**Hand-over after customer visit: vertical lift axis unit**

The customer supplies modules to builders of pressing and dispensing machines. They bolt the unit into their own cabinet, hang a tool on it and expect it to run. They need a motor-driven vertical lift axis, complete with frame, that moves a tool up and down by one fixed stroke.

- **Volume and price:** 300 a year, at about €2,400 each.
- **Stroke:** 150 mm. Up and down within 5.5 s of motion, including a stop at each end.
- **Payload:** 50 kg. Its centre may lie 70 mm further left than the tool flange and 100 mm behind it.
- **Tool flange:** ISO 9409-1-40-4-M6, facing the rear.
- **Host floor:** measured from the rear left M8 hole, there is a second M8 hole 230 mm to the right, and M10 holes 573 mm forward, at 67 and 231 mm to the right. At the top of the stroke the flange's centre is 60 mm left, 77 mm forward and 841 mm up.
- **Room:** 500 wide, 750 deep, 1,100 high, cables included. Mass at most 70 kg.
- **Supply:** the host's inverter, 230 V three-phase, for motors up to 0.4 kW. The load must stay up when power fails. The host needs a 24 V signal at each end of the stroke.
- **Connections:** the host's leads come up from below at the top rear: M12 S-coded, M12 A-coded and two M8.
- **Guarding:** people work at the left side. From 450 mm above the floor the unit closes that side, with no opening over 12 mm and finger gaps to ISO 13854. The host guards the rest.
- **Splash tray:** a light upright tray facing the front moves with the tool. It has a clear round opening of 80 mm for a spout, and drain slots below that hold back 5 mm pieces.
- **Duty:** 300 cycles a day for five years, indoors, 5 to 40 °C, with splashes on the tool side.

**Design reasoning**

## A fixed stroke with the load outside the frame

Positions are from the frame's front left bottom corner: x to the right, y to the rear, z up. The flange sits at x = -40 and the payload's centre may reach x = -110, so the load always hangs outside the frame. The guides must carry that moment at every height.

| Way to lift | For | Against |
|---|---|---|
| Ball screw and servo | any stroke | pays for positioning that nobody needs; strains the €2,400 |
| Chain or belt hoist | simple | reverses every stroke, needs end stops, only pulls |
| **Crank and rod** | stroke set by metal, no stops, motor runs one way | tall; force rises steeply near the ends |

The crank wins. A throw of 75 mm gives the 150 mm stroke. The 265 mm rod leans at most 16.4°.

## Getting the motor out of the width

The gearmotor and its output shaft are 361 mm long. In line with the 228 mm crankshaft they would pass the 500 mm limit. The gearmotor therefore lies low at the front, under a deck, and a chain on the right side drives the crankshaft.

- **Ratio:** 30:1 in the gearhead and 48:14 in the chain give 103:1. At 47 rpm the crank turns at 13.7 rpm.
- **Torque available:** 70 × 48/14 × 0.95 = 228 N m.
- **Torque needed:** 53 kg × 9.81 × 0.075 m = 39 N m. With the payload at its farthest, guide friction adds about 2.4 kN × 0.12 × 0.075 m = 22 N m. The rod's lean brings the sum to about 64 N m.
- **Starting:** a 0.3 s ramp adds an estimated 60 N m, still to be tested. That makes 124 N m when the unit starts again from mid-stroke. A 0.2 kW motor at this speed would be rated at only 114 N m, so I use the full 0.4 kW.
- **Chain:** 228 N m / 0.1456 m = 1.6 kN. On a 12B pin that is 1,570 / (5.72 × 15.62) = 18 MPa; an 08B chain would see about 31 MPa and wear sooner.

The front strand pulls. The return strand runs round a third sprocket low at the rear, so it passes the front tower post nearly level. An acetal shoe, sliding in that post's vertical slot, pushes up on it to take out slack.

## Keeping the rod close to the load

The crank is overhung, with the rod at x = 49.5, left of both guide rods. This leaves 90 mm between rod and flange. A crank midway between the guides would leave 214 mm.

The guide rods are 20 mm hardened shafting, 136 mm apart. The left pair of bushes leads. The right pair floats 0.25 mm each way along x, so the rods' spacing cannot bind the carriage. With 81 mm between bush middles, the farthest payload puts about 1.2 kN on a bush, or 3 MPa on 20 × 20 mm. Ball bushings of this size would dent in a jam. Greased bronze allows 40 MPa.

The guide rods stand in the two bearing blocks that hold the crankshaft. Crank and guides therefore share one datum, and the upper plate's dowels line the blocks up.

## When something jams

A crank's force has no limit at its dead centres. I ask the host to trip at 140 N m on the crank, and to set nothing rigid within 2 mm of either end; neither is agreed yet. The worst place left is 2 mm above the bottom, where the crank's effective arm is 14.7 mm: 140 / 0.0147 = 9.5 kN.

- Guide bush: 9.5 × 89.5 / 81 = 10.5 kN, or 26 MPa. It holds a jam at the flange; one 70 mm further left would put 18.7 kN on it, above the bush's 16 kN. With the rod midway between the guides, even a jam at the flange would give 25 kN.
- Crankshaft at the left bearing: 9.5 kN × 48.5 mm = 461 N m, or 174 MPa in 30 mm, before the keyway is counted. This calls for quenched and tempered 42CrMo4.
- Left main bearing: 9.5 × 200.5 / 152 = 12.5 kN, slightly above a 6206's static rating of about 11 kN.
- Left guide rod, with its ends taken as hinged: 465 N m, or about 600 MPa. It may stay bent. A jam 70 mm further left would bring about 1,050 MPa.
- Rod pins: 9.5 kN × 13.5 mm = 128 N m, or about 550 MPa in the 14 mm spigot with its 8.5 mm bore, if the screw's clamping is not counted. To be tested. The load hangs on these pins, and the need for pins that surely outlast a jam is missed: before release both need a thicker spigot. About 16 mm is the most that leaves the 20 mm race a shoulder, and it would still see some 350 MPa before the motor's momentum. By the ramp's estimate that momentum is 60 N m × 0.3 s = 18 N m s at the crank, or 13 J at 13.7 rpm. Still to be worked out is the force it adds, which depends on how far rod, shaft and guides give, and from that the spigot, with a larger race if it needs one. The model still has the 14 mm spigot on both.

The other overloads stay open too. Before release the rod needs a sprung link that limits its force and still holds the load, or bushes, guide rods, left bearing and arm must grow. Neither is in the model yet.

## A frame that bolts together

Welded 40 mm steel tube, 3 mm thick, weighs 3.3 kg/m against about 1.5 for slotted aluminium profile. Over nearly 9 m that adds some 16 kg and breaks the 70 kg limit. It also needs a welding fixture and machining afterwards. Profile needs only sawing, drilling and tapping, and its brackets are stock items, which serves the price.

The crank sets the tower's depth. The web sweeps a radius of 115 mm and passes the middle cross members by about 6 mm.

## An arm through a closed wall

The arm must pass through the left wall without leaving a hand-sized slot. A window in the arm leaves two 5 mm cheeks, which run in two 8 mm slits; the wall's tongue passes between them. An acetal shutter hangs behind the slits below the arm. The cheeks are 39 mm high there, so 490 N × 110 mm gives 21 MPa in bending. A jam out there gives 9.5 kN × 110 mm, or about 410 MPa, more than the 310 MPa or so at which 6061-T6 breaks. A notch in the arm keeps it 25 mm below the top rail.

## Pieces, materials and processes at 300 a year

| Pieces | Material | Process and what it asks |
|---|---|---|
| Frame members | 6063-T6, bought anodised | sawn, drilled, tapped; key holes reach the hidden screws |
| Motor, upper and lower plates | 6061-T6 | laser outline, then holes |
| Blocks, carriage, bulkhead, idler stand | 6061-T6 | milled; pocket corners suit the cutter |
| Crankshaft; web | 42CrMo4 | turned; laser-cut and bored |
| Chain wheel, connecting rod | C45 | laser-cut and bored |
| Wheel hub, idler shaft | C45 | turned |
| Rod pins | 16MnCr5 | turned, case hardened, ground as needle races |
| Cover; foot, brackets | DC01; S235 | laser-cut and bent |
| Tray | ABS | moulded: 1° draft, thin ribs |
| Shoe, shutter, bush caps | acetal | cut from plate |

Gearmotor, chain, small sprockets, bearings, bushes, sensors and connectors are bought.

## Signals and leads

Two flags on the crankshaft pass flush M12 sensors, one at each dead centre. The motor, brake and sensor leads climb the tower, pass over its top and plug into a socket plate inside the rear beam, where the host's leads meet them from below.

## Building and servicing it

The frame stands first, except the left top rail, which waits for the carriage. Gearmotor, idler and the bench-built crankcase go in from the side, followed by upper plate, guide rods and carriage. Only then is the crankcase tightened, where the guide rods have set it. Rod, wheel, chain, wall, cover and tray follow. Chain, wheel and shoe stay reachable from the right. Grease nipples and oil screws face the front of the carriage.

## Check against the brief

| Target | Verdict |
|---|---|
| Stroke 150 mm | met: 2 × 75 |
| 5.5 s | met: 4.4 s at speed, 5.0 s with ramps and both stops |
| 50 kg at the farthest centre | met on torque: 124 of 228 N m, ramp to be tested |
| Flange and floor holes | met: M8 holes 230 mm apart, M10 573 mm forward at 67 and 231 mm; flange 60 mm left, 77 forward, 841 up |
| 500 × 750 × 1,100 mm | met: 445 × 660 × about 990, with tray and cable loops |
| 70 kg | budget 52 kg; the pieces add up to nearer 60; to be weighed |
| 230 V, 0.4 kW | met: one 0.4 kW motor, 230 V three-phase |
| Holds without power | met: 4 N m brake × 103 = 411 N m, against about 41 N m from the load; a broken chain would let the load fall. Those 411 N m pull it with 411 / 0.1456 = 2.8 kN and it breaks at 28.9 kN, ten times as much, where lifting chains need four. The manual has the chain changed at 2% wear, when ten pitches measure 194.3 mm instead of 190.5 mm, and the tool propped before anyone reaches under it; the prop isn't in the model yet and must be added |
| End signals, connectors | met: a 24 V sensor at each dead centre; M12 S, M12 A and two M8 |
| Left side closed from 450 mm, 12 mm openings | met: closed from 385 mm; slits 8 mm, 10 mm behind the wall's lower edge |
| ISO 13854 | met at rail and slit ends, with 25 mm; open at the shutter, see below |
| Tray | met: 88 mm opening, 4 mm slots |
| Five years' duty | to be tested: bush and chain wear |
| 5 to 40 °C, splashes | not shown: the gearmotor's ratings to be confirmed, splashes through the slits to be tested |
| €2,400 | not costed, which must be done before release; served by crank, profile and stock parts |

The weak spot is a jam near the ends: it can bend a guide rod, break the arm, overload a pin or bush and mark a bearing, and the motor's momentum comes on top of the tripped torque. A longer ramp would allow a lower trip. At the bottom of the stroke the shutter also hangs 126 mm below the wall. It slides there with gaps of 1.5 mm to the wall and 3.5 mm to the bulkhead, which can catch a finger, so the wall must be lengthened to below 414 mm. The unit must be anchored at all four points before it is loaded.

design.py (build123d, millimetres) builds the pieces and their assembly, and ends with product, the parts list, where each made piece names the folder of its shop programs. Its other words: bodies: what moves as one, the first standing still; joins: how the copies of a body hold; joints: a tree, each at 0 in the pose drawn; flexible: thin and springy; loops: pins that close a linkage; couples: gears, screws, belts and cables; cables: drawn only; order: each copy with the way it comes from, and how far; show: about six seconds of the product at work; in_place: wound, tied or threaded where it sits; yearly: how many are made in a year; spec: the ratings, loads, sizes and flows of such a product; drives: what moves each axis; tools: tool points with their payload. Part 1 of 3:

FILE: design.py
"""Chain-driven vertical lift axis: gearmotor, roller chain, crank and rod, carriage on two guide rods."""
import math

from build123d import *


X, Y, Z = Vector(1, 0, 0), Vector(0, 1, 0), Vector(0, 0, 1)
UP = (Align.CENTER, Align.CENTER, Align.MIN)
DOWN = (Align.CENTER, Align.CENTER, Align.MAX)
PITCH = {3: 0.5, 4: 0.7, 5: 0.8, 6: 1, 8: 1.25, 10: 1.5}  # ISO metric coarse
TAP_DRILL = {3: 2.5, 4: 3.3, 5: 4.2, 6: 5, 8: 6.8, 10: 8.5}
CLEAR = {3: 3.4, 4: 4.5, 5: 5.5, 6: 6.6, 8: 9, 10: 11}  # ISO 273 medium
SINK = {5: 11.3, 6: 13.5, 8: 18}  # countersinks for ISO 10642
TAP_ROOM, REAM_ROOM, REAM_STOCK, LEAD_IN, SLIP, TIGHT, WASHER_T = 4, 1, 0.2, 0.5, 0.02, 0.01, 1.6

# Slotted profile, series 40, slot 8
P, P_CORNER, P_SKIN, P_VOID = 40, 3, 1.6, 6.7
H = P / 2
SLOT, LIP, LIP_LAND, SLOT_ROOM, SLOT_FLOOR, CORE = 8.2, 4.5, 12.4, 20.2, 13.2, 7.8
KEY_HOLE, HEAD_HOLE, HEAD_DEPTH, END_THREAD, SHORT_THREAD = 7, 14, 8, 22, 15  # depths

# Frame
WIDTH, LENGTH, HEIGHT, TOWER_Y, DECK_Z, MID_Z = 270, 590, 920, 270, 355, 500
LEFT, RIGHT, OUTER = H, WIDTH - H, WIDTH + H  # middles of the profiles
NOSE, FRONT, REAR = H, TOWER_Y + H, LENGTH - H
SPAN, TOWER_D = WIDTH - 2 * P, LENGTH - TOWER_Y
BRACKET_W, BRACKET_T, BRACKET_WEB = 36, 5, 3
CONNECTOR, T_HEAD, T_NECK, T_BOLT_L = (25, 16, 2.5), (22, 14, 4), (8, 8, 4), 30  # along the slot, across, thick
ANCHOR_Y = 527  # an M8 floor anchor through each base rail, under the tower

# Axes
AXIS_Y, CRANK_Z, THROW, ROD_L = (TOWER_Y + LENGTH) / 2, 446, 75, 265
MOTOR_Y, MOTOR_H, MOTOR_PLATE_T, OUTPUT_RISE = 163, 80, 12, 26
MOTOR_Z = P + MOTOR_PLATE_T + MOTOR_H
IDLER_Y, IDLER_Z = 445, 143

# Chain ISO 606 12B-1 and its wheels
CHAIN_X, CHAIN_PITCH, LINKS, ROLLER = 287, 19.05, 84, 12.07
CHAIN_B1, CHAIN_B2, CHAIN_PIN, CHAIN_W, LINK_H, LINK_WAIST, LINK_T = 11.68, 15.62, 5.72, 22.7, 16.13, 12.9, 1.8
MOTOR_TEETH, WHEEL_TEETH, IDLER_TEETH, TOOTH_W, SPROCKET_L, SPROCKET_SCREW_Z = 14, 48, 24, 11.1, 30, 17
MOTOR_HUB, IDLER_HUB = 52, 48
WHEEL_T, WHEEL_BORE, WHEEL_HOLE, WHEEL_HOLE_PCD, WHEEL_HOLES, TOOTH_BEVEL = 10, 50, 64, 190, 6, 2
HUB_NOSE, HUB_BODY, HUB_FLANGE, HUB_PCD = (40, 4), (55, 10), (94, 10), 74  # diameter, length
END_WASHER_D, END_WASHER_T = 38, 6
SHOE_R, SHOE_FLAT, SHOE_T, SHOE_RIM, SHOE_POCKET, SHOE_HOLES, SHOE_PLATE_T = 47, 8, 30, 4, 13, (19.5, 36), 3

# Gearmotor and its plate
MOTOR_SHAFT_D, MOTOR_SHAFT_X = 28, (238, 311)
MOTOR_BOLTS = [(x, y) for x in (179, 244) for y in (-72, 72)]
MOTOR_FOOT_T, MOTOR_PLATE_X, MOTOR_PLATE_BOLTS, MOTOR_SLIDE = 12, 150, (168, 212), 8
MOTOR_GLAND_X, MOTOR_GLAND_Z = 75, 92
MOTOR_LABEL, GEAR_LABEL, LABEL_T = (92, 45, 69, 68, 36), (213, 30, 65, 34, 34), 0.5  # pads of the rating plates: x, degrees up from the front, radius, long, wide

# Crankcase: two bearing blocks between two plates
CASE_X, CASE_W, PLATE_W, UPPER_T, LOWER_T = 174, 168, 100, 10, 12
PLATE_BOLT, BLOCK_SCREW_X, BLOCK_SCREW_Y, SPOT_D, SPOT_DEPTH = 28, 35, 28, 15, 5
BLOCK_T, BLOCK_W, BLOCK_STEP, BLOCK_BORE, BLOCK_THREAD = 60, 80, 33, 55, 18
BLOCK_POCKET, BLOCK_POCKET_Z, POCKET_R = (68, 34, 40), -56, 9  # wide, high, deep
BLOCK_LOW, BLOCK_HIGH = DECK_Z + LOWER_T - CRANK_Z, MID_Z - CRANK_Z
CASE_LEFT, CASE_RIGHT = CASE_X - CASE_W / 2, CASE_X + CASE_W / 2
MAIN_BEARING, IDLER_BEARING = (30, 40.4, 62, 16), (20, 27, 42, 12)  # 6206, 6004: bore, inner ring, outside, width
MAIN_BALL, MAIN_BALLS = 9.5, 9
NEEDLE_BEARING, NEEDLE_SEAL = (20, 26, 20), 2.5  # HK2020-2RS
SHAFT_FLOAT = 0.2  # between each main bearing and its shoulder
DOWEL_D, DOWEL_L, DOWEL_DEPTH, DOWEL_Y = 6, 20, 12, 14  # ISO 8734, from each block into the upper plate

# Crank and rod
SHAFT_D, SHAFT_MID_D, WEB_T, WEB_R, WEB_HUB_R, WEB_HOLE, SPACER_T = 30, 36, 25, 40, 30, (40, 28), 2
TAIL_L, TAIL_W, SLIT, PINCH_X, PINCH_SEAT, PINCH_SPOT = 35, 44, 2, 24, 12, 17  # the web's clamp, M10
WEB_X = CASE_LEFT - SPACER_T - WEB_T
HUB_L = HUB_NOSE[1] + HUB_BODY[1] + HUB_FLANGE[1] + WHEEL_T
SHAFT_L = CASE_RIGHT + HUB_L - 1 - WEB_X
MOTOR_KEY, IDLER_KEY = (8, 7, 25), (6, 6, 25)  # DIN 6885 A
WEB_KEY, HUB_KEY = (8, 7, 22), (8, 7, 28)  # DIN 6885 D and B, which bear along their whole length
KEY_SCREW_SEAT, KEY_THREAD = 3.8, 6  # an M3 screw holds the web's key in its open keyway
KEY_DEPTH = {8: (4, 3.3), 6: (3.5, 2.8)}  # in the shaft, in the hub
WEB_KEY_Z, HUB_KEY_Z = WEB_KEY[2] / 2, SHAFT_L - HUB_KEY[2] / 2
HUB_KEY_TURNS = (0, 180)  # two keys share the wheel's torque
OPEN_KEYWAYS = [((b, h, length + b + 1), z, turn) for (b, h, length), z, turn in ((WEB_KEY, WEB_KEY_Z, 0), *[(HUB_KEY, HUB_KEY_Z, t) for t in HUB_KEY_TURNS])]
ROD_T, ROD_EYE, ROD_WAIST = 20, 40, 18
ROD_PLAY, THRUST_T, SIDE_WASHER = 0.5, 2.5, (21, 28, 0.5)  # a polymer washer on each side of each eye
PIN_D, PIN_HEAD, PIN_SPIGOT, PIN_BORE, PIN_SEAT, PIN_FILLET = 20, (30, 4), (14, 10.5), 8.5, 9, 0.5
PIN_JOURNAL = ROD_T + 2 * (ROD_PLAY + SIDE_WASHER[2])

# Guides and carriage
GUIDE_D, GUIDE_L, GUIDE_GAP, SOCKET_DEPTH, GUIDE_LOCK_Z = 20, 440, 136, 28, 50
GUIDE_X = (CASE_X - GUIDE_GAP / 2, CASE_X + GUIDE_GAP / 2)
BAR_W, BAR_T, BAR_END, BAR_SCREW_Y, BAR_POCKET, BAR_SPOT = 60, 10, 12, 16, 3, 1
CARRIAGE_T, CARRIAGE_H, CARRIAGE_PIN_Z, ARM_H, ARM_X = 40, 125, 45, 50, -74
CARRIAGE_Z = CRANK_Z + THROW + ROD_L - CARRIAGE_PIN_Z
ARM_LOW = CARRIAGE_H - ARM_H
FINGER_GAP = 25  # ISO 13854: the least that the arm leaves to the top rail and to the ends of the wall's slits
NOTCH_X, NOTCH_RAMP, NOTCH_DEPTH = (-20, 47), 30, CARRIAGE_Z + CARRIAGE_H + FINGER_GAP - (HEIGHT - P)  # in the arm, under the top rail
ARM_WINDOW, CARRIAGE_FILLET = (30, 9), 8.5  # the wall's tongue passes through the arm
BUSH_D, BUSH_L, BUSH_FLANGE, BUSH_GRIP, BUSH_PLAY = 26, 20, (32, 3), 0.04, 0.04  # ISO 4379 form F
BUSH_RECESS, BUSH_FLOAT = (BUSH_FLANGE[0] + 1, BUSH_FLANGE[1] + 0.1), 0.25  # the right-hand pair floats each way along x
CAP, CAP_T, CAP_PLAY, CAP_SCREWS = 40, 12, 0.2, ((-14.5, -14.5), (14.5, 14.5))
CARRIAGE_END = GUIDE_X[1] + CAP / 2
CARRIAGE_POCKET = (90, 109, 35)  # in the back
TOOL_X, TOOL_PCD, TOOL_PILOT, TOOL_PIN = -40, 40, (25, 6), (6, 8)  # tool flange ISO 9409-1-40-4-M6 on the arm's back: diameter, depth

# Left side: bulkhead, wall and the shutter behind it
BULK_T, BULK_Z, BULK_NOTCH, BULK_EAR, BULK_SCREWS, BULK_THREAD = 20, (385, 595), 20, 30, (403, 578), 20
BULK_L, BULK_H = TOWER_D - 2 * P, BULK_Z[1] - BULK_Z[0]
CELL, CELL_PITCH, CELLS, CELL_DEPTH, CELL_R = (20, 33), (23, 36.5), (8, 5), 17, 6.5
WALL_T, WALL_Z, WALL_EDGE, WALL_SCREWS, WALL_TOP_SCREWS = 1.5, 540, 2, (555, 710, 865), (-35, 0, 35)
WALL_SLIT, WALL_SLIT_PITCH = 8, (CARRIAGE_T + ARM_WINDOW[0]) / 2
SHUTTER_W, SHUTTER_L, SHUTTER_T, SHUTTER_X, SHUTTER_DROP = 56, 250, 5, 1.5, 2
HANGER, HANGER_W, HANGER_T, HANGER_HOLES, HANGER_PITCH = (27, 45), 40, 3, (19, 30), 22
HANGER_X = SHUTTER_X + SHUTTER_T

# Idler
STAND_T, STAND_R, STAND_FOOT, STAND_FOOT_T, STAND_BOLT, STAND_FILLET, STAND_BORE, STAND_X = 40, 29, 116, 9, 47, 8.5, 37, 221
STAND_LIP, STAND_WINDOW, STAND_WINDOW_Y = 2.5, (40, 58), -61
IDLER_HEAD, IDLER_SPACER, IDLER_SHAFT_L, IDLER_KEY_Z = (26, 3), 7.5, 70, 54
IDLER_STACK = 2 * IDLER_BEARING[3] + IDLER_SPACER
CIRCLIP_T, CIRCLIP_GROOVE = 1.75, (44.5, 1.85)  # DIN 472 for a bore of 42

# Cover and foot
COVER_T, COVER_OUT, COVER_LOW, COVER_LAP, COVER_GAP, COVER_HOLE = 1.5, 60, 48, 20, 0.5, (2, 63)
COVER_TAB, COVER_TAB_Z = (34, 36), 80  # screwed to the tower post
VENT, VENT_PITCH, VENTS = (100, 6), 12, 9  # air for the motor's fan
FOOT, FOOT_L, FOOT_T, FOOT_CORNER = (70, 56), WIDTH + P, 3, 8
FOOT_SLOTS, FOOT_SLOT_Y, FOOT_SLOT_L, RIB, RIB_X = (87, 251), 46, 16, (36, 40), (54, 162, 270)

# Tray
TRAY_X, TRAY_Z, TRAY_DEPTH, TRAY_PROUD, TRAY_WALL, TRAY_FLOOR, TRAY_RIB, DRAFT = -80, 695, 45, 54, 2.4, 3, 1.4, 1
TRAY_HEAD, TRAY_TAIL, TRAY_CORNER = (102, -62, 178), (90, -265, -30), 8  # width, from, to
RING_D, RING_BORE, RING_WEDGE, GRILLE_W, GRILLE_SLOT, GRILLE_PITCH, GRILLE_SLOTS, GRILLE_Y = 106, 88, 66, 66, (48, 4), 9.3, 21, -158
TRAY_ROWS, TRAY_COLUMNS, TRAY_BAYS, TRAY_SIDE_RIBS = (62, 81, 100, 118, 131), (-20, 0, 20), (-32, 32), range(-240, -60, 25)
TRAY_SCREWS, TRAY_FILLET = [(x, y) for x in (-34, 34) for y in (71.5, 109)], 1.5
BACK_T, BACK_W, BACK_Y, BACK_WINDOW, BACK_SCREWS = 8, 84, (60, 120, 171), (44, 36), ((14, 161), (28, 141))  # plate behind the tray

# Sensors and socket plate
FLAG_D, FLAG_R, FLAG_W, FLAG_T, SENSOR_GAP, SENSOR_PITCH, SENSOR_D, SENSOR_L = 52, 40, 16, 10, 1, 28, 12, 50  # the nuts set the gap once the crankcase is tight
FLAG_TURNS, DOG, DOG_HOLE = (0, 180), (3.5, 2.5), (3.6, 2)  # each flag's set screw, ISO 4028 M5, stands in a hole in the shaft
SENSOR_BRACKET, SENSOR_BRACKET_W, SENSOR_BRACKET_T, SENSOR_BRACKET_Y, SENSOR_FOOT_HOLE, SENSOR_FOOT_PITCH = (32, 94), 80, 3, 64, 21, 64
PANEL_X, PANEL, PANEL_W, PANEL_T, PANEL_BOLT, PANEL_ROW, EARTH_STUD = 135, (46, 100), 124, 2, 33, 26, (-5, 47)
BEAM_ROW = PANEL[1] - 15
PORTS = [(12, 16), (12, 46), (8, -48), (8, -24)]  # IEC 61076-2 thread and place of the power, brake and two signal sockets
SOCKET = {12: (16, 1.5, 19, 10, 8.4), 8: (10, 0.75, 13, 8, 5.4)}  # thread in the panel and its pitch, hexagon, height over the panel, insert
LEADS = (8, 6, 3.5, 3.5)  # diameters of their cables
PLUG = {12: (8.5, 20, 46), 8: (6.5, 12.5, 36)}  # thread length, diameter, length over the socket
LOCK_M4, LOCK_M6, LOCK_M8, CLIP_X = (4.3, 8, 0.5), (6.4, 11, 0.7), (8.4, 15, 0.8), 130
TIE_Z, TIE_X = (592, 747), 92


def seat(at, axis=Z, across=None):
    """A place whose z points along axis and whose x points along across."""
    return Location(Plane(Vector(at), x_dir=across or (Y if abs(axis.X) > 0.5 else X), z_dir=axis))


def drilled(d, depth):
    """A blind hole from z = 0 down, with the drill's point."""
    with BuildPart(mode=Mode.PRIVATE) as hole:
        with BuildSketch(Plane.XZ):
            Polygon((0, 0), (0, -depth - 0.3 * d), (d / 2, -depth), (d / 2, 0), align=None)
        revolve(axis=Axis.Z)
    return hole.part


def tapped(d, depth):
    """A blind thread from z = 0 down, with its deeper core hole."""
    core, floor = TAP_DRILL[d] / 2, -depth - TAP_ROOM
    with BuildPart(mode=Mode.PRIVATE) as hole:
        with BuildSketch(Plane.XZ):
            Polygon((0, 0), (0, floor - 0.6 * core), (core, floor), (core, -depth), (d / 2, -depth), (d / 2, 0), align=None)
        revolve(axis=Axis.Z)
    return hole.part


def bored(d, depth):
    """A flat-bottomed seat from z = 0 down, with its lead-in."""
    with BuildPart(mode=Mode.PRIVATE) as hole:
        with BuildSketch(Plane.XZ):
            Polygon((0, 0), (0, -depth), (d / 2, -depth), (d / 2, -LEAD_IN), (d / 2 + LEAD_IN, 0), align=None)
        revolve(axis=Axis.Z)
    return hole.part


def reamed(d, depth):
    """A blind reamed hole from z = 0 down, with its lead-in and its deeper drilled hole."""
    core, floor = round(d - REAM_STOCK, 1) / 2, -depth - REAM_ROOM
    with BuildPart(mode=Mode.PRIVATE) as hole:
        with BuildSketch(Plane.XZ):
            Polygon((0, 0), (0, floor - 0.6 * core), (core, floor), (core, -depth), (d / 2, -depth), (d / 2, -LEAD_IN), (d / 2 + LEAD_IN, 0), align=None)
        revolve(axis=Axis.Z)
    return hole.part


def cut(tool, places):
    """Takes the tool out of the part that is being built, at each place."""
    add([place * tool for place in places], mode=Mode.SUBTRACT)


def outline(*points):
    """A face through these corners."""
    face = Face(Wire.make_polygon(points))
    return face if face.normal_at().Z > 0 else Face(Wire.make_polygon(points[::-1]))


def patch(x0, x1, y0, y1):
    return outline((x0, y0), (x1, y0), (x1, y1), (x0, y1))


def turned(*section):
    """A body of revolution about z through (radius, z)."""
    with BuildPart(mode=Mode.PRIVATE) as body:
        with BuildSketch(Plane.XZ):
            add(outline(*section))
        revolve(axis=Axis.Z)
    return body.part


def ring(bore, outside, width):
    with BuildPart() as body:
        with BuildSketch():
            Circle(outside / 2)
            Circle(bore / 2, mode=Mode.SUBTRACT)
        extrude(amount=width)
    return body.part


def angle(legs, t, width):
    """Sheet bent at an inner radius of t: legs along x and y from the outer corner, centred on z."""
    with BuildPart(mode=Mode.PRIVATE) as sheet:
        with BuildSketch() as section:
            Polygon((0, 0), (legs[0], 0), (legs[0], t), (t, t), (t, legs[1]), (0, legs[1]), align=None)
            fillet(section.vertices().sort_by_distance((t, t, 0))[0], t)
            fillet(section.vertices().sort_by_distance((0, 0, 0))[0], 2 * t)
        extrude(amount=width / 2, both=True)
    return sheet.part


# ---------------------------------------------------------------- frame profiles
def profile_section(cells=1):
    """40 x 40, or 40 x 80 with its second core at x = 40."""
    far = (cells - 1) * P
    half = [(SLOT / 2, H), (SLOT / 2, H - LIP), (LIP_LAND / 2, H - LIP), (LIP_LAND / 2, H - P_SKIN), (SLOT_ROOM / 2, H - P_SKIN),
            (SLOT_ROOM / 2, CORE + (SLOT_ROOM - SLOT_FLOOR) / 2), (SLOT_FLOOR / 2, CORE)]
    slot = outline(*half, *[(-x, y) for x, y in half[::-1]])
    void = H - P_SKIN - P_VOID
    with BuildSketch(mode=Mode.PRIVATE) as section:
        with Locations((far / 2, 0)):
            RectangleRounded(cells * P, P, P_CORNER)
            with GridLocations(far + 2 * void + P_VOID, 2 * void + P_VOID, 2, 2):
                Rectangle(P_VOID, P_VOID, mode=Mode.SUBTRACT)
        for x, turn in sorted({(0, 0), (0, 90), (0, 180), (far, 0), (far, -90), (far, 180)}):
            add(Pos(x, 0) * Rot(0, 0, turn) * slot, mode=Mode.SUBTRACT)
        with Locations(*[(k * P, 0) for k in range(cells)]):
            Circle(TAP_DRILL[8] / 2, mode=Mode.SUBTRACT)
        if cells == 2:
            top = [(CORE, SLOT_FLOOR / 2), (void, SLOT_FLOOR / 2 + void - CORE), (void, H - P_SKIN)]
            top += [(P - x, y) for x, y in top[::-1]]
            add(outline(*top, *[(x, -y) for x, y in top[::-1]]), mode=Mode.SUBTRACT)
    return section.sketch


def profile(length, cells=1, threads=(END_THREAD, END_THREAD), keys=(), bolts=(), earths=()):
    """A length along z, cut from anodised bar, so that its holes are bare. threads: M8 depth at each end;
    keys, bolts, earths: (side, z) of holes for a hex key, for a sunk M8 cross screw, and tapped M6 for a bonding screw."""
    section = profile_section(cells)
    with BuildPart() as bar:
        extrude(section, amount=length)
        for z, way, depth in zip((0, length), (-Z, Z), threads):
            if depth:
                with Locations(*[seat((k * P, 0, z), way) for k in range(cells)]):
                    Cylinder(4, depth, align=DOWN, mode=Mode.SUBTRACT)
        for d, holes in ((KEY_HOLE, keys), (CLEAR[8], bolts), (6, earths)):
            for side, z in holes:
                with Locations(seat(Z * z, side)):
                    Cylinder(d / 2, 4 * P, mode=Mode.SUBTRACT)
        if bolts:
            cut(drilled(HEAD_HOLE, HEAD_DEPTH), [seat(side * H + Z * z, side) for side, z in bolts])
    return bar.part


BASE_RAIL = dict(length=LENGTH, threads=(SHORT_THREAD, 0), keys=[(side, y) for side in (-X, Y) for y in (NOSE, FRONT, REAR)], bolts=[(-Y, ANCHOR_Y)])
DECK_KEYS = [(X, DECK_Z - H - P), (Y, DECK_Z - H - P)]
PROFILES = {
    "left_base_rail": BASE_RAIL,
    "right_base_rail": dict(BASE_RAIL, cells=2),
    "front_post": dict(length=DECK_Z - P, threads=(END_THREAD, SHORT_THREAD), keys=DECK_KEYS),
    "left_post": dict(length=HEIGHT - P, threads=(END_THREAD, 0), keys=[*DECK_KEYS, (X, MID_Z - H - P), (X, HEIGHT - H - P)],
                      bolts=[(-Y, z - P) for z in (*BULK_SCREWS, HEIGHT - H)]),
    "right_post": dict(length=HEIGHT - 2 * P, keys=[*DECK_KEYS, (X, MID_Z - H - P)]),
    "cross_member": dict(length=SPAN),
    "deck_rail": dict(length=TOWER_Y - P),
    "top_beam": dict(length=WIDTH, threads=(END_THREAD, 0), bolts=[(Y, RIGHT - P), (X, OUTER - P), (-X, OUTER - P)], earths=[(-X, PANEL_X - P)]),
    "top_rail": dict(length=TOWER_D - 2 * P),
}


def make_left_base_rail():
    return profile(**PROFILES["left_base_rail"])


def make_right_base_rail():
    return profile(**PROFILES["right_base_rail"])


def make_front_post():
    return profile(**PROFILES["front_post"])


def make_left_post():
    return profile(**PROFILES["left_post"])


def make_right_post():
    return profile(**PROFILES["right_post"])


def make_cross_member():
    return profile(**PROFILES["cross_member"])


def make_deck_rail():
    return profile(**PROFILES["deck_rail"])


def make_top_beam():
    return profile(**PROFILES["top_beam"])


def make_top_rail():
    return profile(**PROFILES["top_rail"])


# ---------------------------------------------------------------- sheet metal
def make_cover():
    """Deck and motor hood, folded from one sheet."""
    t, top = COVER_T, DECK_Z + COVER_T
    bend, back = 2 * t, TOWER_Y
    tall, middle = top - bend - COVER_LOW, (top - bend + COVER_LOW) / 2
    with BuildPart() as cover:
        with BuildSketch(Plane.YZ.offset(-COVER_OUT)):
            add(patch(t, back - bend, COVER_LOW, top - bend))
            with Locations((MOTOR_Y, MOTOR_Z)), GridLocations(0, VENT_PITCH, 1, VENTS):
                SlotOverall(*VENT, mode=Mode.SUBTRACT)
        extrude(amount=t)
        add(seat((-COVER_OUT, (back - t) / 2, top), Y, X) * angle((10, 10), t, back - 3 * t))
        add(seat((-COVER_OUT, -t, middle), Z, X) * angle((10, 10), t, tall))
        add(seat((-COVER_OUT, back, middle), -Z, X) * angle((10, 10), t, tall))
        with BuildSketch(Plane.XY.offset(DECK_Z)):
            add(patch(bend - COVER_OUT, WIDTH, -t, back - COVER_GAP))
            with Locations(*COVER_HOLES):
                Circle(CLEAR[8] / 2, mode=Mode.SUBTRACT)
        extrude(amount=t)
        with BuildSketch(Plane.XZ):
            add(patch(bend - COVER_OUT, COVER_LAP, COVER_LOW, DECK_Z - COVER_GAP))
            add(patch(-COVER_GAP, COVER_LAP, 0, FOOT[1] + COVER_GAP), mode=Mode.SUBTRACT)
            with Locations(COVER_HOLE):
                Circle(CLEAR[6] / 2, mode=Mode.SUBTRACT)
        extrude(amount=t)
        with BuildSketch(Plane.XZ.offset(-back)):  # rear flange
            add(patch(bend - COVER_OUT, -COVER_GAP, COVER_LOW, DECK_Z - COVER_GAP))
            with Locations((0, COVER_TAB_Z)):
                RectangleRounded(2 * COVER_TAB[0], COVER_TAB[1], 4)
            with Locations((LEFT, COVER_TAB_Z)):
                Circle(CLEAR[8] / 2, mode=Mode.SUBTRACT)  # wide for M6, to take up the bends' tolerance
        extrude(amount=t)
    return cover.part


COVER_HOLES = [(LEFT, NOSE), (RIGHT, NOSE), (LEFT, TOWER_Y - H), (RIGHT, TOWER_Y - H), (RIGHT, TOWER_Y - H - P)]


def make_foot():
    with BuildPart() as foot:
        add(seat(X * FOOT_L / 2, -X, -Y) * angle(FOOT, FOOT_T, FOOT_L))
        chamfer(foot.edges().filter_by(Axis.Z).group_by(Axis.Y)[0] + foot.edges().filter_by(Axis.Y).group_by(Axis.Z)[-1], FOOT_CORNER)
        with BuildSketch():
            with Locations(*[(x, -FOOT_SLOT_Y) for x in FOOT_SLOTS]):
                SlotOverall(FOOT_SLOT_L, CLEAR[10], rotation=90)  # M10 floor anchors
        extrude(amount=FOOT_T, mode=Mode.SUBTRACT)
        with BuildSketch(Plane.XZ):
            with Locations(*[(x, H) for x in (LEFT, RIGHT, OUTER)]):
                Circle(CLEAR[8] / 2)
        extrude(amount=FOOT_T, mode=Mode.SUBTRACT)
    return foot.part


def make_foot_rib():
    # Welded in, where a press would raise a dart
    with BuildPart() as rib:
        with BuildSketch():
            Polygon((4, 0), (RIB[0], 0), (RIB[0], 2), (2, RIB[1]), (0, RIB[1]), (0, 4), align=None)
        extrude(amount=FOOT_T)
    return rib.part


WALL_HOLES = [(y, z) for y in (FRONT, REAR) for z in WALL_SCREWS] + [(AXIS_Y + y, HEIGHT - H) for y in WALL_TOP_SCREWS]


def make_side_wall():
    """Two slits, open at the top, take the arm's cheeks; the tongue between them closes the wall at every height of the arm."""
    slit_end = CARRIAGE_Z + ARM_LOW - 2 * THROW - FINGER_GAP - WALL_SLIT / 2
    with BuildPart() as wall:
        with BuildSketch() as face:
            Rectangle(TOWER_D - 2 * WALL_EDGE, HEIGHT - WALL_EDGE - WALL_Z, align=(Align.CENTER, Align.MIN))
            with Locations((0, HEIGHT - WALL_Z)), GridLocations(WALL_SLIT_PITCH, 0, 2, 1):
                SlotOverall(2 * (HEIGHT - slit_end), WALL_SLIT, rotation=90, mode=Mode.SUBTRACT)
            fillet(face.vertices().group_by(Axis.Y)[0] + face.vertices().group_by(Axis.Y)[-1], 3)
            with Locations(*[(y - AXIS_Y, z - WALL_Z) for y, z in WALL_HOLES]):
                Circle(CLEAR[6] / 2, mode=Mode.SUBTRACT)
        extrude(amount=WALL_T)
    return wall.part


def bent_bracket(legs, t, width, holes_x, holes_y):
    """An angle with holes (distance from the corner, across, diameter) in its x leg and its y leg."""
    with BuildPart() as bracket:
        add(angle(legs, t, width))
        fillet(bracket.edges().filter_by(Axis.Y).group_by(Axis.X)[-1] + bracket.edges().filter_by(Axis.X).group_by(Axis.Y)[-1], 3)
        for along, normal, holes in ((X, Y, holes_x), (Y, X, holes_y)):
            for far, across, d in holes:
                with Locations(seat(along * far + Z * across, normal)):
                    Cylinder(d / 2, 3 * t, mode=Mode.SUBTRACT)
    return bracket.part


def pair(far, pitch, d):
    return [(far, -pitch / 2, d), (far, pitch / 2, d)]


BENT = {
    "shutter_bracket": (HANGER, HANGER_T, HANGER_W, pair(HANGER_HOLES[0], HANGER_PITCH, CLEAR[6]), pair(HANGER_HOLES[1], HANGER_PITCH, CLEAR[5])),
    "sensor_bracket": (SENSOR_BRACKET, SENSOR_BRACKET_T, SENSOR_BRACKET_W, pair(SENSOR_FOOT_HOLE, SENSOR_FOOT_PITCH, CLEAR[6]),
                       pair(-BLOCK_LOW, SENSOR_PITCH, SENSOR_D + 0.6)),
    "socket_plate": (PANEL, PANEL_T, PANEL_W, [(PANEL_ROW, -x, SOCKET[d][0] + 0.2) for d, x in PORTS],
                     [*pair(BEAM_ROW, 2 * PANEL_BOLT, CLEAR[8]), (BEAM_ROW, 0, CLEAR[6]), (EARTH_STUD[1], -EARTH_STUD[0], 4)]),
}


def make_shutter_bracket():
    return bent_bracket(*BENT["shutter_bracket"])


def make_sensor_bracket():
    return bent_bracket(*BENT["sensor_bracket"])


def make_socket_plate():
    return bent_bracket(*BENT["socket_plate"])


# ---------------------------------------------------------------- plates and blocks
def make_motor_plate():
    y0, y1, inner, notch = -MOTOR_Y, TOWER_Y + P - MOTOR_Y, WIDTH - P - 2, P + MOTOR_SLIDE
    with BuildPart() as plate:
        with BuildSketch() as face:
            Polygon((MOTOR_PLATE_X, y0), (inner, y0), (inner, y0 + notch), (WIDTH - 10, y0 + notch), (WIDTH - 10, y1 - notch),
                    (inner, y1 - notch), (inner, y1), (MOTOR_PLATE_X, y1), align=None)
            fillet(face.vertices(), 4)
            with Locations(((MOTOR_PLATE_X + WIDTH - 10) / 2, 0)):
                RectangleRounded(76, 114, 10, mode=Mode.SUBTRACT)
            with Locations(*[(x, y - MOTOR_Y) for x in MOTOR_PLATE_BOLTS for y in (NOSE, FRONT)]):
                SlotCenterToCenter(MOTOR_SLIDE, CLEAR[8], rotation=90, mode=Mode.SUBTRACT)
        extrude(amount=MOTOR_PLATE_T)
        with Locations(*MOTOR_BOLTS):
            Hole(4)  # M8
    return plate.part


PLATE_BOLTS = [(x, y - AXIS_Y) for y in (FRONT, REAR) for x in (-PLATE_BOLT, PLATE_BOLT)]
BLOCK_SCREWS = [(x, y) for x in (-BLOCK_SCREW_X, BLOCK_SCREW_X) for y in (-BLOCK_SCREW_Y, BLOCK_SCREW_Y)]
DOWELS = [(x, y) for x in (-BLOCK_SCREW_X, BLOCK_SCREW_X) for y in (-DOWEL_Y, DOWEL_Y)]
SENSOR_FOOT = [(s * SENSOR_FOOT_PITCH / 2, SENSOR_BRACKET_Y + SENSOR_FOOT_HOLE) for s in (-1, 1)]


def case_plate(t, d, holes):
    with BuildPart() as plate:
        with BuildSketch():
            RectangleRounded(PLATE_W, TOWER_D, 2)
        extrude(amount=t)
        with Locations(*PLATE_BOLTS):
            Hole(CLEAR[8] / 2)
        with Locations(*[(x, y, t) for x, y in BLOCK_SCREWS]):
            CounterBoreHole(CLEAR[8] / 2, SPOT_D / 2, SPOT_DEPTH)
        with Locations(*holes):
            Hole(d / 2)
    return plate.part


def make_upper_plate():
    return case_plate(UPPER_T, DOWEL_D + SLIP, DOWELS)  # F7


def make_lower_plate():
    return case_plate(LOWER_T, 6, SENSOR_FOOT)  # M6


BLOCK_GUIDE, BLOCK_SCREW = GUIDE_X[0] - CASE_LEFT, CASE_W / 2 - BLOCK_SCREW_X


def make_bearing_block():
    """The shaft runs along x, with the bearing in the face x = 0; a guide rod stands in the top."""
    top = BLOCK_HIGH + UPPER_T
    with BuildPart() as block:
        with BuildSketch(Plane.XZ):
            Polygon((0, BLOCK_LOW), (BLOCK_T, BLOCK_LOW), (BLOCK_T, BLOCK_HIGH), (BLOCK_STEP, BLOCK_HIGH), (BLOCK_STEP, top), (0, top), align=None)
        extrude(amount=BLOCK_W / 2, both=True)
        with Locations(Plane.YZ):
            Hole(BLOCK_BORE / 2)
        cut(bored(MAIN_BEARING[2] + TIGHT, MAIN_BEARING[3] + SHAFT_FLOAT), [seat((0, 0, 0), -X)])  # H7: the standing ring slides
        with BuildSketch(Plane.YZ):
            with Locations((0, BLOCK_POCKET_Z)):
                RectangleRounded(*BLOCK_POCKET[:2], POCKET_R)
        extrude(amount=BLOCK_POCKET[2], mode=Mode.SUBTRACT)
        cut(bored(GUIDE_D, SOCKET_DEPTH), [seat((BLOCK_GUIDE, 0, top))])
        cut(tapped(8, BLOCK_THREAD), [seat((BLOCK_SCREW, s * BLOCK_SCREW_Y, z), way) for s in (-1, 1) for z, way in ((BLOCK_HIGH, Z), (BLOCK_LOW, -Z))])
        cut(reamed(DOWEL_D - SLIP, DOWEL_DEPTH + 1), [seat((BLOCK_SCREW, s * DOWEL_Y, BLOCK_HIGH)) for s in (-1, 1)])  # R7
        with Locations(seat((BLOCK_GUIDE, 0, GUIDE_LOCK_Z), -Y)):
            Cylinder(4, BLOCK_W / 2, align=UP, mode=Mode.SUBTRACT)  # M8 set screw
    return block.part


BAR_SCREWS = [(x, y) for x in (LEFT, OUTER) for y in (-BAR_SCREW_Y, BAR_SCREW_Y)]


def make_top_bar():
    """Lies with its rod pockets, in the face z = BAR_T, downward."""
    with BuildPart() as bar:
        with BuildSketch():
            with Locations(((LEFT + OUTER) / 2, 0)):
                RectangleRounded(OUTER - LEFT + 2 * BAR_END, BAR_W, 4)
        extrude(amount=BAR_T)
        with Locations(*[seat(at, -Z) for at in BAR_SCREWS]):
            CounterBoreHole(CLEAR[8] / 2, SPOT_D / 2, BAR_SPOT)
        with Locations(*[seat(X * x, -Z) for x in GUIDE_X]):
            CounterSinkHole(CLEAR[8] / 2, SINK[8] / 2, counter_sink_angle=90)
        cut(bored(GUIDE_D, BAR_POCKET), [seat((x, 0, BAR_T)) for x in GUIDE_X])
    return bar.part


CELL_MIDDLE = (BULK_H - BULK_NOTCH) / 2


def make_bulkhead():
    with BuildPart() as bulkhead:
        with BuildSketch():
            Rectangle(BULK_L, BULK_H, align=(Align.CENTER, Align.MIN))
            with Locations((0, BULK_H)):
                RectangleRounded(BULK_L - 2 * BULK_EAR, 2 * BULK_NOTCH, 9, mode=Mode.SUBTRACT)
        extrude(amount=BULK_T)
        with BuildSketch(Plane.XY.offset(BULK_T)):
            with Locations((0, CELL_MIDDLE)), GridLocations(*CELL_PITCH, *CELLS):
                RectangleRounded(*CELL, CELL_R)
        extrude(amount=-CELL_DEPTH, mode=Mode.SUBTRACT)
        cut(tapped(8, BULK_THREAD), [seat((s * BULK_L / 2, z - BULK_Z[0], BULK_T / 2), X * s) for s in (-1, 1) for z in BULK_SCREWS])
    return bulkhead.part


def make_idler_stand():
    low = P - IDLER_Z
    with BuildPart() as stand:
        with BuildSketch() as face:
            Circle(STAND_R)
            add(patch(-STAND_R, STAND_R, low, 0))
            add(patch(-STAND_FOOT / 2, STAND_FOOT / 2, low, low + STAND_FOOT_T))
            fillet(face.vertices().sort_by_distance((0, low + STAND_FOOT_T, 0))[:2], STAND_FILLET)
            with Locations((0, STAND_WINDOW_Y)):
                RectangleRounded(*STAND_WINDOW, POCKET_R, mode=Mode.SUBTRACT)
        extrude(amount=STAND_T)
        Hole(STAND_BORE / 2)
        cut(bored(IDLER_BEARING[2] + TIGHT, STAND_T - STAND_LIP), [seat(Z * STAND_T)])  # H7: the spindle slides in with its bearings
        with Locations(Z * (STAND_LIP + IDLER_STACK)):
            Cylinder(CIRCLIP_GROOVE[0] / 2, CIRCLIP_GROOVE[1], align=UP, mode=Mode.SUBTRACT)
        with Locations(*[seat((s * STAND_BOLT, low, RIGHT - STAND_X), Y) for s in (-1, 1)]):
            Cylinder(CLEAR[8] / 2, STAND_FOOT_T, align=UP, mode=Mode.SUBTRACT)
    return stand.part


def half_moon(inset):
    with BuildSketch(mode=Mode.PRIVATE) as face:
        Circle(SHOE_R - inset)
        add(patch(-SHOE_R, SHOE_R, SHOE_FLAT + inset, 2 * SHOE_R), mode=Mode.INTERSECT)
        fillet(face.vertices().group_by(Axis.Y)[0], 4.5)
    return face.sketch


def make_chain_shoe():
    outside, pocket = half_moon(0), Pos(Z * SHOE_T) * half_moon(SHOE_RIM)
    with BuildPart() as shoe:
        extrude(outside, amount=SHOE_T)
        extrude(pocket, amount=-SHOE_POCKET, mode=Mode.SUBTRACT)
        with Locations(*[(0, y) for y in SHOE_HOLES]):
            Hole(CLEAR[6] / 2)
    return shoe.part


def make_shoe_plate():
    face = half_moon(SHOE_RIM + 0.4)  # spreads the screws' force over the plastic
    with BuildPart() as plate:
        extrude(face, amount=SHOE_PLATE_T)
        with Locations(*[(0, y) for y in SHOE_HOLES]):
            Hole(CLEAR[6] / 2)
    return plate.part


# ---------------------------------------------------------------- chain drive
def pitch_radius(teeth):
    return CHAIN_PITCH / 2 / math.sin(math.pi / teeth)


def tip_radius(teeth):
    return round(pitch_radius(teeth) + 4)


def toothed(teeth):
    """ISO 606 teeth, with a gap on +x."""
    root, flank, p = 0.505 * ROLLER + 0.1, 0.12 * ROLLER * (teeth + 2), pitch_radius(teeth)
    out = Vector(-1, 0).rotate(Axis.Z, 45 / teeth - 65)
    end, centre = X * p + out * root, X * p + out * (root + flank)
    r = tip_radius(teeth) + 0.3
    tip = (centre.normalized() * r).rotate(Axis.Z, -math.degrees(math.acos((centre.length ** 2 + r ** 2 - flank ** 2) / (2 * centre.length * r))))
    with BuildSketch(mode=Mode.PRIVATE) as gap:
        with BuildLine():
            ThreePointArc(tip, centre + ((tip + end) / 2 - centre).normalized() * flank, end)
            Polyline(tip, (r + 1, tip.Y), (r + 1, 0))
            mirror(about=Plane.XZ)
            ThreePointArc(end, (p - root, 0), (end.X, -end.Y))
        make_face()
    with BuildSketch(mode=Mode.PRIVATE) as disc:
        Circle(tip_radius(teeth))
        with PolarLocations(0, teeth):
            add(gap.sketch, mode=Mode.SUBTRACT)
    return disc.sketch


def tooth_blank(teeth, t):
    """A disc centred on z = 0, bevelled at 30 degrees so that the teeth find the chain."""
    r, run = tip_radius(teeth) + 0.5, math.tan(math.radians(60))
    rim, start = t / 2 - TOOTH_BEVEL - 0.5 / run, tip_radius(teeth) - TOOTH_BEVEL * run
    return turned((0, -t / 2), (start, -t / 2), (r, -rim), (r, rim), (start, t / 2), (0, t / 2))


def keyed_bore(d, key, turns=(0,)):
    """H7 bore with DIN 6885 keyways, at these angles from +x."""
    with BuildSketch(mode=Mode.PRIVATE) as bore:
        Circle(d / 2)
        add([Rot(0, 0, turn) * patch(0, d / 2 + KEY_DEPTH[key[0]][1], -key[0] / 2, key[0] / 2) for turn in turns])
    return bore.sketch


def key_seat(d, key, z, turn=0):
    return Rot(0, 0, turn) * seat((d / 2 - KEY_DEPTH[key[0]][0], 0, z), X, Z)


def parallel_key(b, h, length):
    with BuildPart(mode=Mode.PRIVATE) as key:
        with BuildSketch():
            SlotOverall(length, b)
        extrude(amount=h)
    return key.part


def square_key(b, h, length):
    with BuildPart() as key:
        Box(length, b, h, align=UP)
    return key.part


def make_crank_key():
    with BuildPart() as key:
        Box(WEB_KEY[2], *WEB_KEY[:2], align=UP)
        with Locations(Z * WEB_KEY[1]):
            CounterBoreHole(CLEAR[3] / 2, 3, WEB_KEY[1] - KEY_SCREW_SEAT)
    return key.part


def make_chain_wheel():
    teeth = toothed(WHEEL_TEETH)
    with BuildPart() as wheel:
        extrude(teeth, amount=WHEEL_T / 2, both=True)
        add(tooth_blank(WHEEL_TEETH, WHEEL_T), mode=Mode.INTERSECT)
        cut(bored(WHEEL_BORE, WHEEL_T), [seat(Z * -WHEEL_T / 2, -Z)])
        with PolarLocations(WHEEL_HOLE_PCD / 2, WHEEL_HOLES, 30):
            Hole(WHEEL_HOLE / 2)
        with PolarLocations(HUB_PCD / 2, WHEEL_HOLES):
            Hole(4)  # M8
    return wheel.part


def stepped(*steps, start=0):
    """(radius, z) along steps of (diameter, length), with the outer corners chamfered."""
    points, z = [], start
    for k, (d, length) in enumerate(steps):
        before, after = (steps[k - 1][0] if k else 0), (steps[k + 1][0] if k + 1 < len(steps) else 0)
        r, end = d / 2, z + length
        points += [(r - LEAD_IN, z), (r, z + LEAD_IN)] if d - before > 1 else [(r, z + 1)] if 0 < before - d < 1 else [(r, z)]
        points += [(r, end - LEAD_IN), (r - LEAD_IN, end)] if d - after > 1 else [(r, end - 1)] if 0 < after - d < 1 else [(r, end)]
        z = end
    return points


def shaft(points):
    return turned((0, points[0][1]), *points, (0, points[-1][1]))


JOURNAL = (SHAFT_D + TIGHT, MAIN_BEARING[3])  # k5
HUB_OUTLINE = stepped(HUB_NOSE, HUB_BODY, HUB_FLANGE, (WHEEL_BORE - 2 * SLIP, WHEEL_T))
SHAFT_OUTLINE = stepped((SHAFT_D - SLIP, WEB_T + SPACER_T), JOURNAL, (SHAFT_MID_D, CASE_W - 2 * JOURNAL[1]), JOURNAL, (SHAFT_D - SLIP, HUB_L - 1))
IDLER_OUTLINE = stepped(IDLER_HEAD, (IDLER_BEARING[0] + TIGHT, IDLER_STACK), (IDLER_BEARING[0] - SLIP, IDLER_SHAFT_L - IDLER_STACK), start=-IDLER_HEAD[1])
PIN_STEPS = (PIN_HEAD, (PIN_D - TIGHT, PIN_JOURNAL), (PIN_SPIGOT[0] - SLIP, PIN_SPIGOT[1]))
PIN_CORNERS = ((PIN_STEPS[1][0] / 2, PIN_HEAD[1]), (PIN_STEPS[2][0] / 2, PIN_HEAD[1] + PIN_JOURNAL))


def make_wheel_hub():
    bore = keyed_bore(SHAFT_D, HUB_KEY, HUB_KEY_TURNS)
    with BuildPart() as hub:
        add(shaft(HUB_OUTLINE))
        extrude(bore, amount=HUB_L, mode=Mode.SUBTRACT)
        cut(bored(SHAFT_D, 1), [seat((0, 0, 0), -Z), seat(Z * HUB_L)])
        with PolarLocations(HUB_PCD / 2, WHEEL_HOLES):
            Hole(CLEAR[8] / 2)
    return hub.part


SENSOR_X = (CASE_X - SENSOR_PITCH / 2, CASE_X + SENSOR_PITCH / 2)
DOG_SEATS = [(x - WEB_X, turn) for x, turn in zip(SENSOR_X, FLAG_TURNS)]
WEB_KEY_SEAT = key_seat(SHAFT_D, WEB_KEY, WEB_KEY_Z)


def make_crankshaft():
    with BuildPart() as crankshaft:
        add(shaft(SHAFT_OUTLINE))
        for key, z, turn in OPEN_KEYWAYS:
            cut(parallel_key(*key), [key_seat(SHAFT_D, key, z, turn)])
        with Locations(*[Rot(0, 0, turn) * seat((SHAFT_MID_D / 2, 0, z), X) for z, turn in DOG_SEATS]):
            Cylinder(DOG_HOLE[0] / 2, DOG_HOLE[1], align=DOWN, mode=Mode.SUBTRACT)  # in line with the keyways, they clock the flags
        cut(tapped(3, KEY_THREAD), [WEB_KEY_SEAT])
        cut(tapped(8, END_THREAD), [seat(Z * SHAFT_L)])
    return crankshaft.part


def make_idler_shaft():
    with BuildPart() as axle:
        add(shaft(IDLER_OUTLINE))
        cut(parallel_key(*IDLER_KEY), [key_seat(IDLER_BEARING[0], IDLER_KEY, IDLER_KEY_Z)])
    return axle.part


def make_end_washer():
    with BuildPart() as washer:
        Cylinder(END_WASHER_D / 2, END_WASHER_T, align=UP)
        chamfer(washer.edges().sort_by(Axis.Z)[-1], LEAD_IN)
        with Locations(Z * END_WASHER_T):
            CounterSinkHole(CLEAR[8] / 2, SINK[8] / 2, counter_sink_angle=90)
    return washer.part


SPACERS = {"crank_spacer": (SHAFT_D + 0.2, 39, SPACER_T), "idler_spacer": (IDLER_BEARING[0] + 0.2, IDLER_HEAD[0], IDLER_SPACER)}


def make_crank_spacer():
    return ring(*SPACERS["crank_spacer"])


def make_idler_spacer():
    return ring(*SPACERS["idler_spacer"])


# ---------------------------------------------------------------- crank, rod and carriage
PINCH = seat((-PINCH_X, PINCH_SEAT, WEB_T / 2), Y)


def web_outline():
    up, down = [-X.rotate(Axis.Z, s * math.degrees(math.acos((WEB_R - WEB_HUB_R) / THROW))) for s in (1, -1)]
    with BuildSketch(mode=Mode.PRIVATE) as face:
        Circle(WEB_HUB_R)
        with Locations((THROW, 0)):
            Circle(WEB_R)
        add(outline(up * WEB_HUB_R, up * WEB_R + X * THROW, down * WEB_R + X * THROW, down * WEB_HUB_R))
        RectangleRounded(TAIL_L, TAIL_W, 2, align=(Align.MAX, Align.CENTER))
    return face.sketch


def make_crank_web():
    """Pin and keyway lie on +x; a screw draws the slit tail shut on the shaft."""
    face, bore = web_outline(), keyed_bore(SHAFT_D, WEB_KEY)
    with BuildPart() as web:
        extrude(face, amount=WEB_T)
        extrude(bore, amount=WEB_T, mode=Mode.SUBTRACT)
        cut(bored(SHAFT_D, 1), [seat((0, 0, 0), -Z)])
        cut(bored(PIN_SPIGOT[0], PIN_SEAT), [seat(X * THROW, -Z)])
        with Locations((THROW, 0)):
            Hole(4)  # M8
        with Locations((WEB_HOLE[0], 0)):
            Hole(WEB_HOLE[1] / 2)
        with Locations(PINCH):
            Cylinder(PINCH_SPOT / 2, WEB_HUB_R, align=UP, mode=Mode.SUBTRACT)
            Cylinder(CLEAR[10] / 2, PINCH_SEAT, align=DOWN, mode=Mode.SUBTRACT)
            Cylinder(5, TAIL_W, align=DOWN, mode=Mode.SUBTRACT)  # M10
        Box(TAIL_L, SLIT, WEB_T, align=(Align.MAX, Align.CENTER, Align.MIN), mode=Mode.SUBTRACT)
    return web.part


def make_pin():
    """Hardened needle race, the same at both ends of the rod; its screw draws its shoulder onto a steel washer."""
    with BuildPart() as pin:
        add(shaft(stepped(*PIN_STEPS)))
        fillet([pin.edges().filter_by(GeomType.CIRCLE).sort_by_distance((r, 0, z))[0] for r, z in PIN_CORNERS], PIN_FILLET)
        with Locations(seat((0, 0, 0), -Z)):
            CounterSinkHole(PIN_BORE / 2, SINK[8] / 2, counter_sink_angle=90)
    return pin.part


def make_connecting_rod():
    with BuildPart() as rod:
        with BuildSketch() as face:
            add(patch(0, ROD_L, -ROD_WAIST / 2, ROD_WAIST / 2))
            with Locations((0, 0), (ROD_L, 0)):
                Circle(ROD_EYE / 2)
            fillet([v for v in face.vertices() if abs(v.Y) > 1], 30)
        extrude(amount=ROD_T)
        cut(bored(NEEDLE_BEARING[1] - 2 * TIGHT, ROD_T), [seat((x, 0, ROD_T)) for x in (0, ROD_L)])  # N6
    return rod.part


def make_guide_rod():
    with BuildPart() as rod:
        add(shaft(stepped((GUIDE_D - TIGHT, GUIDE_L))))  # h6
        cut(tapped(8, END_THREAD), [seat(Z * GUIDE_L)])
    return rod.part


CARRIAGE_FACES = ((0, -Z), (CARRIAGE_H, Z))
ARM_TRAY = [(TRAY_X + x, TRAY_Z + y - CARRIAGE_Z) for x, y in BACK_SCREWS]
ARM_HANGER = [(HANGER_X + HANGER_HOLES[0], s * HANGER_PITCH / 2) for s in (-1, 1)]
CAP_THREAD, ARM_THREAD, TOOL_THREAD, PIN_THREAD = 10, 15, 12, 28
FLANGE = seat((TOOL_X, CARRIAGE_T / 2, ARM_LOW + ARM_H / 2), Y, -X)
FLANGE_SCREWS, FLANGE_PIN = [FLANGE * place for place in PolarLocations(TOOL_PCD / 2, 4, 45)], FLANGE * Pos(X * TOOL_PCD / 2)
FLOATING_BORE = BUSH_D + BUSH_GRIP + SLIP


def carriage_outline():
    floor, ramp = CARRIAGE_H - NOTCH_DEPTH, NOTCH_DEPTH / math.tan(math.radians(NOTCH_RAMP))
    notch = [(NOTCH_X[1], floor), (NOTCH_X[0], floor)]
    with BuildSketch(mode=Mode.PRIVATE) as face:
        Polygon((WEB_X, 0), (CARRIAGE_END, 0), (CARRIAGE_END, CARRIAGE_H), (NOTCH_X[1] + ramp, CARRIAGE_H), *notch, (NOTCH_X[0], CARRIAGE_H),
                (ARM_X, CARRIAGE_H), (ARM_X, ARM_LOW), (WEB_X, ARM_LOW), align=None)
        fillet([face.vertices().sort_by_distance((x, z, 0))[0] for x, z in (*notch, (WEB_X, ARM_LOW))], CARRIAGE_FILLET)
    return face.sketch

def make_carriage():
    """The left rod leads; the right one only keeps it from turning, so that the rods' pitch may stray."""
    side = Plane.XZ * carriage_outline()
    with BuildPart() as carriage:
        extrude(side, amount=CARRIAGE_T / 2, both=True)
        with BuildSketch(Plane.XZ.offset(-CARRIAGE_T / 2)):
            with Locations((CASE_X, CARRIAGE_H / 2)):
                RectangleRounded(*CARRIAGE_POCKET[:2], POCKET_R)
        extrude(amount=CARRIAGE_POCKET[2], mode=Mode.SUBTRACT)
        with BuildSketch():
            with Locations((GUIDE_X[0], 0)):
                Circle(BUSH_D / 2)  # H7
            with Locations((GUIDE_X[1], 0)):
                SlotCenterToCenter(2 * BUSH_FLOAT, FLOATING_BORE)
            with Locations((-WALL_T / 2, 0)):
                SlotOverall(*ARM_WINDOW, rotation=90)
        extrude(amount=CARRIAGE_H, mode=Mode.SUBTRACT)
        for x in GUIDE_X:
            with Locations((x, 0, 0), (x, 0, CARRIAGE_H)):
                Box(CAP + 2 * CAP_PLAY, CARRIAGE_T, 2 * CAP_T, mode=Mode.SUBTRACT)
            floors = [(Vector(x, 0, z) - way * CAP_T, way) for z, way in CARRIAGE_FACES]
            with Locations(*[seat(at, way) for at, way in floors]):
                Cylinder(BUSH_RECESS[0] / 2, BUSH_RECESS[1], align=DOWN, mode=Mode.SUBTRACT)
            cut(bored(BUSH_D, 1), [seat(at - way * BUSH_RECESS[1], way) for at, way in floors])
            cut(tapped(4, CAP_THREAD), [seat(at + Vector(xy), way) for at, way in floors for xy in CAP_SCREWS])
            with Locations(seat((x, 0, CARRIAGE_H / 2), -Y)):
                Cylinder(3, CARRIAGE_T / 2, align=UP, mode=Mode.SUBTRACT)  # M6, into the grease room between the bushes
        pin = [seat((WEB_X, 0, CARRIAGE_PIN_Z), -X)]
        cut(drilled(PIN_SPIGOT[0], PIN_SEAT), pin)
        cut(bored(PIN_SPIGOT[0], 1), pin)
        cut(tapped(8, PIN_THREAD), pin)
        cut(tapped(6, ARM_THREAD), [seat((x, -CARRIAGE_T / 2, z), -Y) for x, z in ARM_TRAY] + [seat((x, y, ARM_LOW), -Z) for x, y in ARM_HANGER])
        cut(bored(*TOOL_PILOT), [FLANGE])  # H7
        cut(reamed(*TOOL_PIN), [FLANGE_PIN])  # H7
        cut(tapped(6, TOOL_THREAD), FLANGE_SCREWS)
    return carriage.part


def make_bush_cap():
    with BuildPart() as cap:
        with BuildSketch():
            RectangleRounded(CAP, CAP, 3)
            Circle(GUIDE_D / 2 + 0.4, mode=Mode.SUBTRACT)
        extrude(amount=CAP_T)
        with Locations(*CAP_SCREWS):
            Hole(CLEAR[4] / 2)
        with Locations(seat(Z * CAP_T / 2, -Y)):
            Cylinder(2, CAP / 2, align=UP, mode=Mode.SUBTRACT)  # M4 oil hole, shut by a screw
    return cap.part


SHUTTER_HOLES = [(s * HANGER_PITCH / 2, SHUTTER_DROP - HANGER_HOLES[1]) for s in (-1, 1)]


def make_shutter():
    with BuildPart() as shutter:
        with BuildSketch():
            RectangleRounded(SHUTTER_W, SHUTTER_L, 4, align=(Align.CENTER, Align.MAX))
        extrude(amount=SHUTTER_T)
        with Locations(*[(x, y, SHUTTER_T) for x, y in SHUTTER_HOLES]):
            CounterSinkHole(CLEAR[5] / 2, SINK[5] / 2, counter_sink_angle=90)
    return shutter.part


def make_tray_plate():
    """Joins the tray's ribbed cells to the arm."""
    half, (low, knee, top) = BACK_W / 2, BACK_Y
    with BuildPart() as plate:
        with BuildSketch() as face:
            Polygon((-half, low), (half, low), (half, top), (0, top), (-half, knee), align=None)
            fillet(face.vertices(), 4)
            with Locations((0, (low + knee) / 2)):
                RectangleRounded(*BACK_WINDOW, 6, mode=Mode.SUBTRACT)
        extrude(amount=BACK_T)
        with Locations(*TRAY_SCREWS):
            Hole(3)  # M6
        with Locations(*[(x, y, BACK_T) for x, y in BACK_SCREWS]):
            CounterSinkHole(CLEAR[6] / 2, SINK[6] / 2, counter_sink_angle=90)
    return plate.part


def tray_plan(inset=0):
    with BuildSketch(mode=Mode.PRIVATE) as plan:
        for width, y0, y1 in (TRAY_HEAD, TRAY_TAIL):
            with Locations((0, (y0 + y1) / 2)):
                RectangleRounded(width - 2 * inset, y1 - y0 - 2 * inset, TRAY_CORNER - inset)
    return plan.sketch


def tray_hollows():
    """The rooms behind the ring's lip and the grille."""
    wall = TRAY_WALL
    with BuildPart(mode=Mode.PRIVATE) as rooms:
        with BuildSketch():
            add(patch(wall - GRILLE_W / 2, GRILLE_W / 2 - wall, TRAY_TAIL[1] + wall + 0.5, -RING_D / 4))
            Circle(RING_D / 2 - 1.2, mode=Mode.SUBTRACT)
            fillet(vertices(), TRAY_FILLET)
            Circle(RING_D / 2 - wall)
        extrude(amount=TRAY_PROUD - TRAY_FLOOR, taper=DRAFT)
        with BuildSketch():  # cores out the wedges between ring and rim
            Rectangle(TRAY_HEAD[0] - 2 * wall, RING_WEDGE - 2 * TRAY_RIB)
        extrude(amount=TRAY_DEPTH - TRAY_FLOOR, taper=DRAFT)
    return rooms.part


def make_tray():
    inset = TRAY_WALL + 0.5
    outer, inner, hollows = tray_plan(), tray_plan(inset), tray_hollows()
    with BuildPart() as tray:
        extrude(outer, amount=TRAY_DEPTH, taper=DRAFT)
        with BuildSketch():
            Circle(RING_D / 2)
            add(patch(-GRILLE_W / 2, GRILLE_W / 2, TRAY_TAIL[1] + 0.5, 0))
        extrude(amount=TRAY_PROUD, taper=DRAFT)
        with BuildSketch(Plane.XY.offset(TRAY_DEPTH)):  # pockets between the ribs
            add(inner)
            Circle(RING_D / 2 + 0.1, mode=Mode.SUBTRACT)
            Rectangle(RING_D, RING_WEDGE, mode=Mode.SUBTRACT)
            add(patch(-GRILLE_W / 2 - 0.1, GRILLE_W / 2 + 0.1, TRAY_TAIL[1], 0), mode=Mode.SUBTRACT)
            with Locations(*[(0, y) for y in (*TRAY_ROWS, *TRAY_SIDE_RIBS)]):
                Rectangle(RING_D, TRAY_RIB, mode=Mode.SUBTRACT)
            for columns, y0, y1 in ((TRAY_COLUMNS, 0, TRAY_ROWS[-1]), (TRAY_BAYS, TRAY_ROWS[-2], TRAY_HEAD[2])):
                add([patch(x - TRAY_RIB / 2, x + TRAY_RIB / 2, y0, y1) for x in columns], mode=Mode.SUBTRACT)
            offset(amount=-TRAY_FILLET, kind=Kind.INTERSECTION)  # in and out again rounds their corners
            offset(amount=TRAY_FILLET)
        extrude(amount=TRAY_FLOOR - TRAY_DEPTH, taper=DRAFT, mode=Mode.SUBTRACT)
        fillet(tray.faces().filter_by(Plane.XY).group_by(Axis.Z)[1].edges(), TRAY_WALL / 4)
        add(hollows, mode=Mode.SUBTRACT)
        with Locations((0, GRILLE_Y, TRAY_PROUD)), GridLocations(0, GRILLE_PITCH, 1, GRILLE_SLOTS):
            Box(*GRILLE_SLOT, 3 * TRAY_FLOOR, mode=Mode.SUBTRACT)
        Hole(RING_BORE / 2)
        with Locations(*TRAY_SCREWS):
            Hole(CLEAR[6] / 2)
    return tray.part


# ---------------------------------------------------------------- bought parts
def label_seat(x, angle, radius):
    return seat(X * x, (-Y).rotate(Axis.X, -angle), X) * Pos(Z * radius)
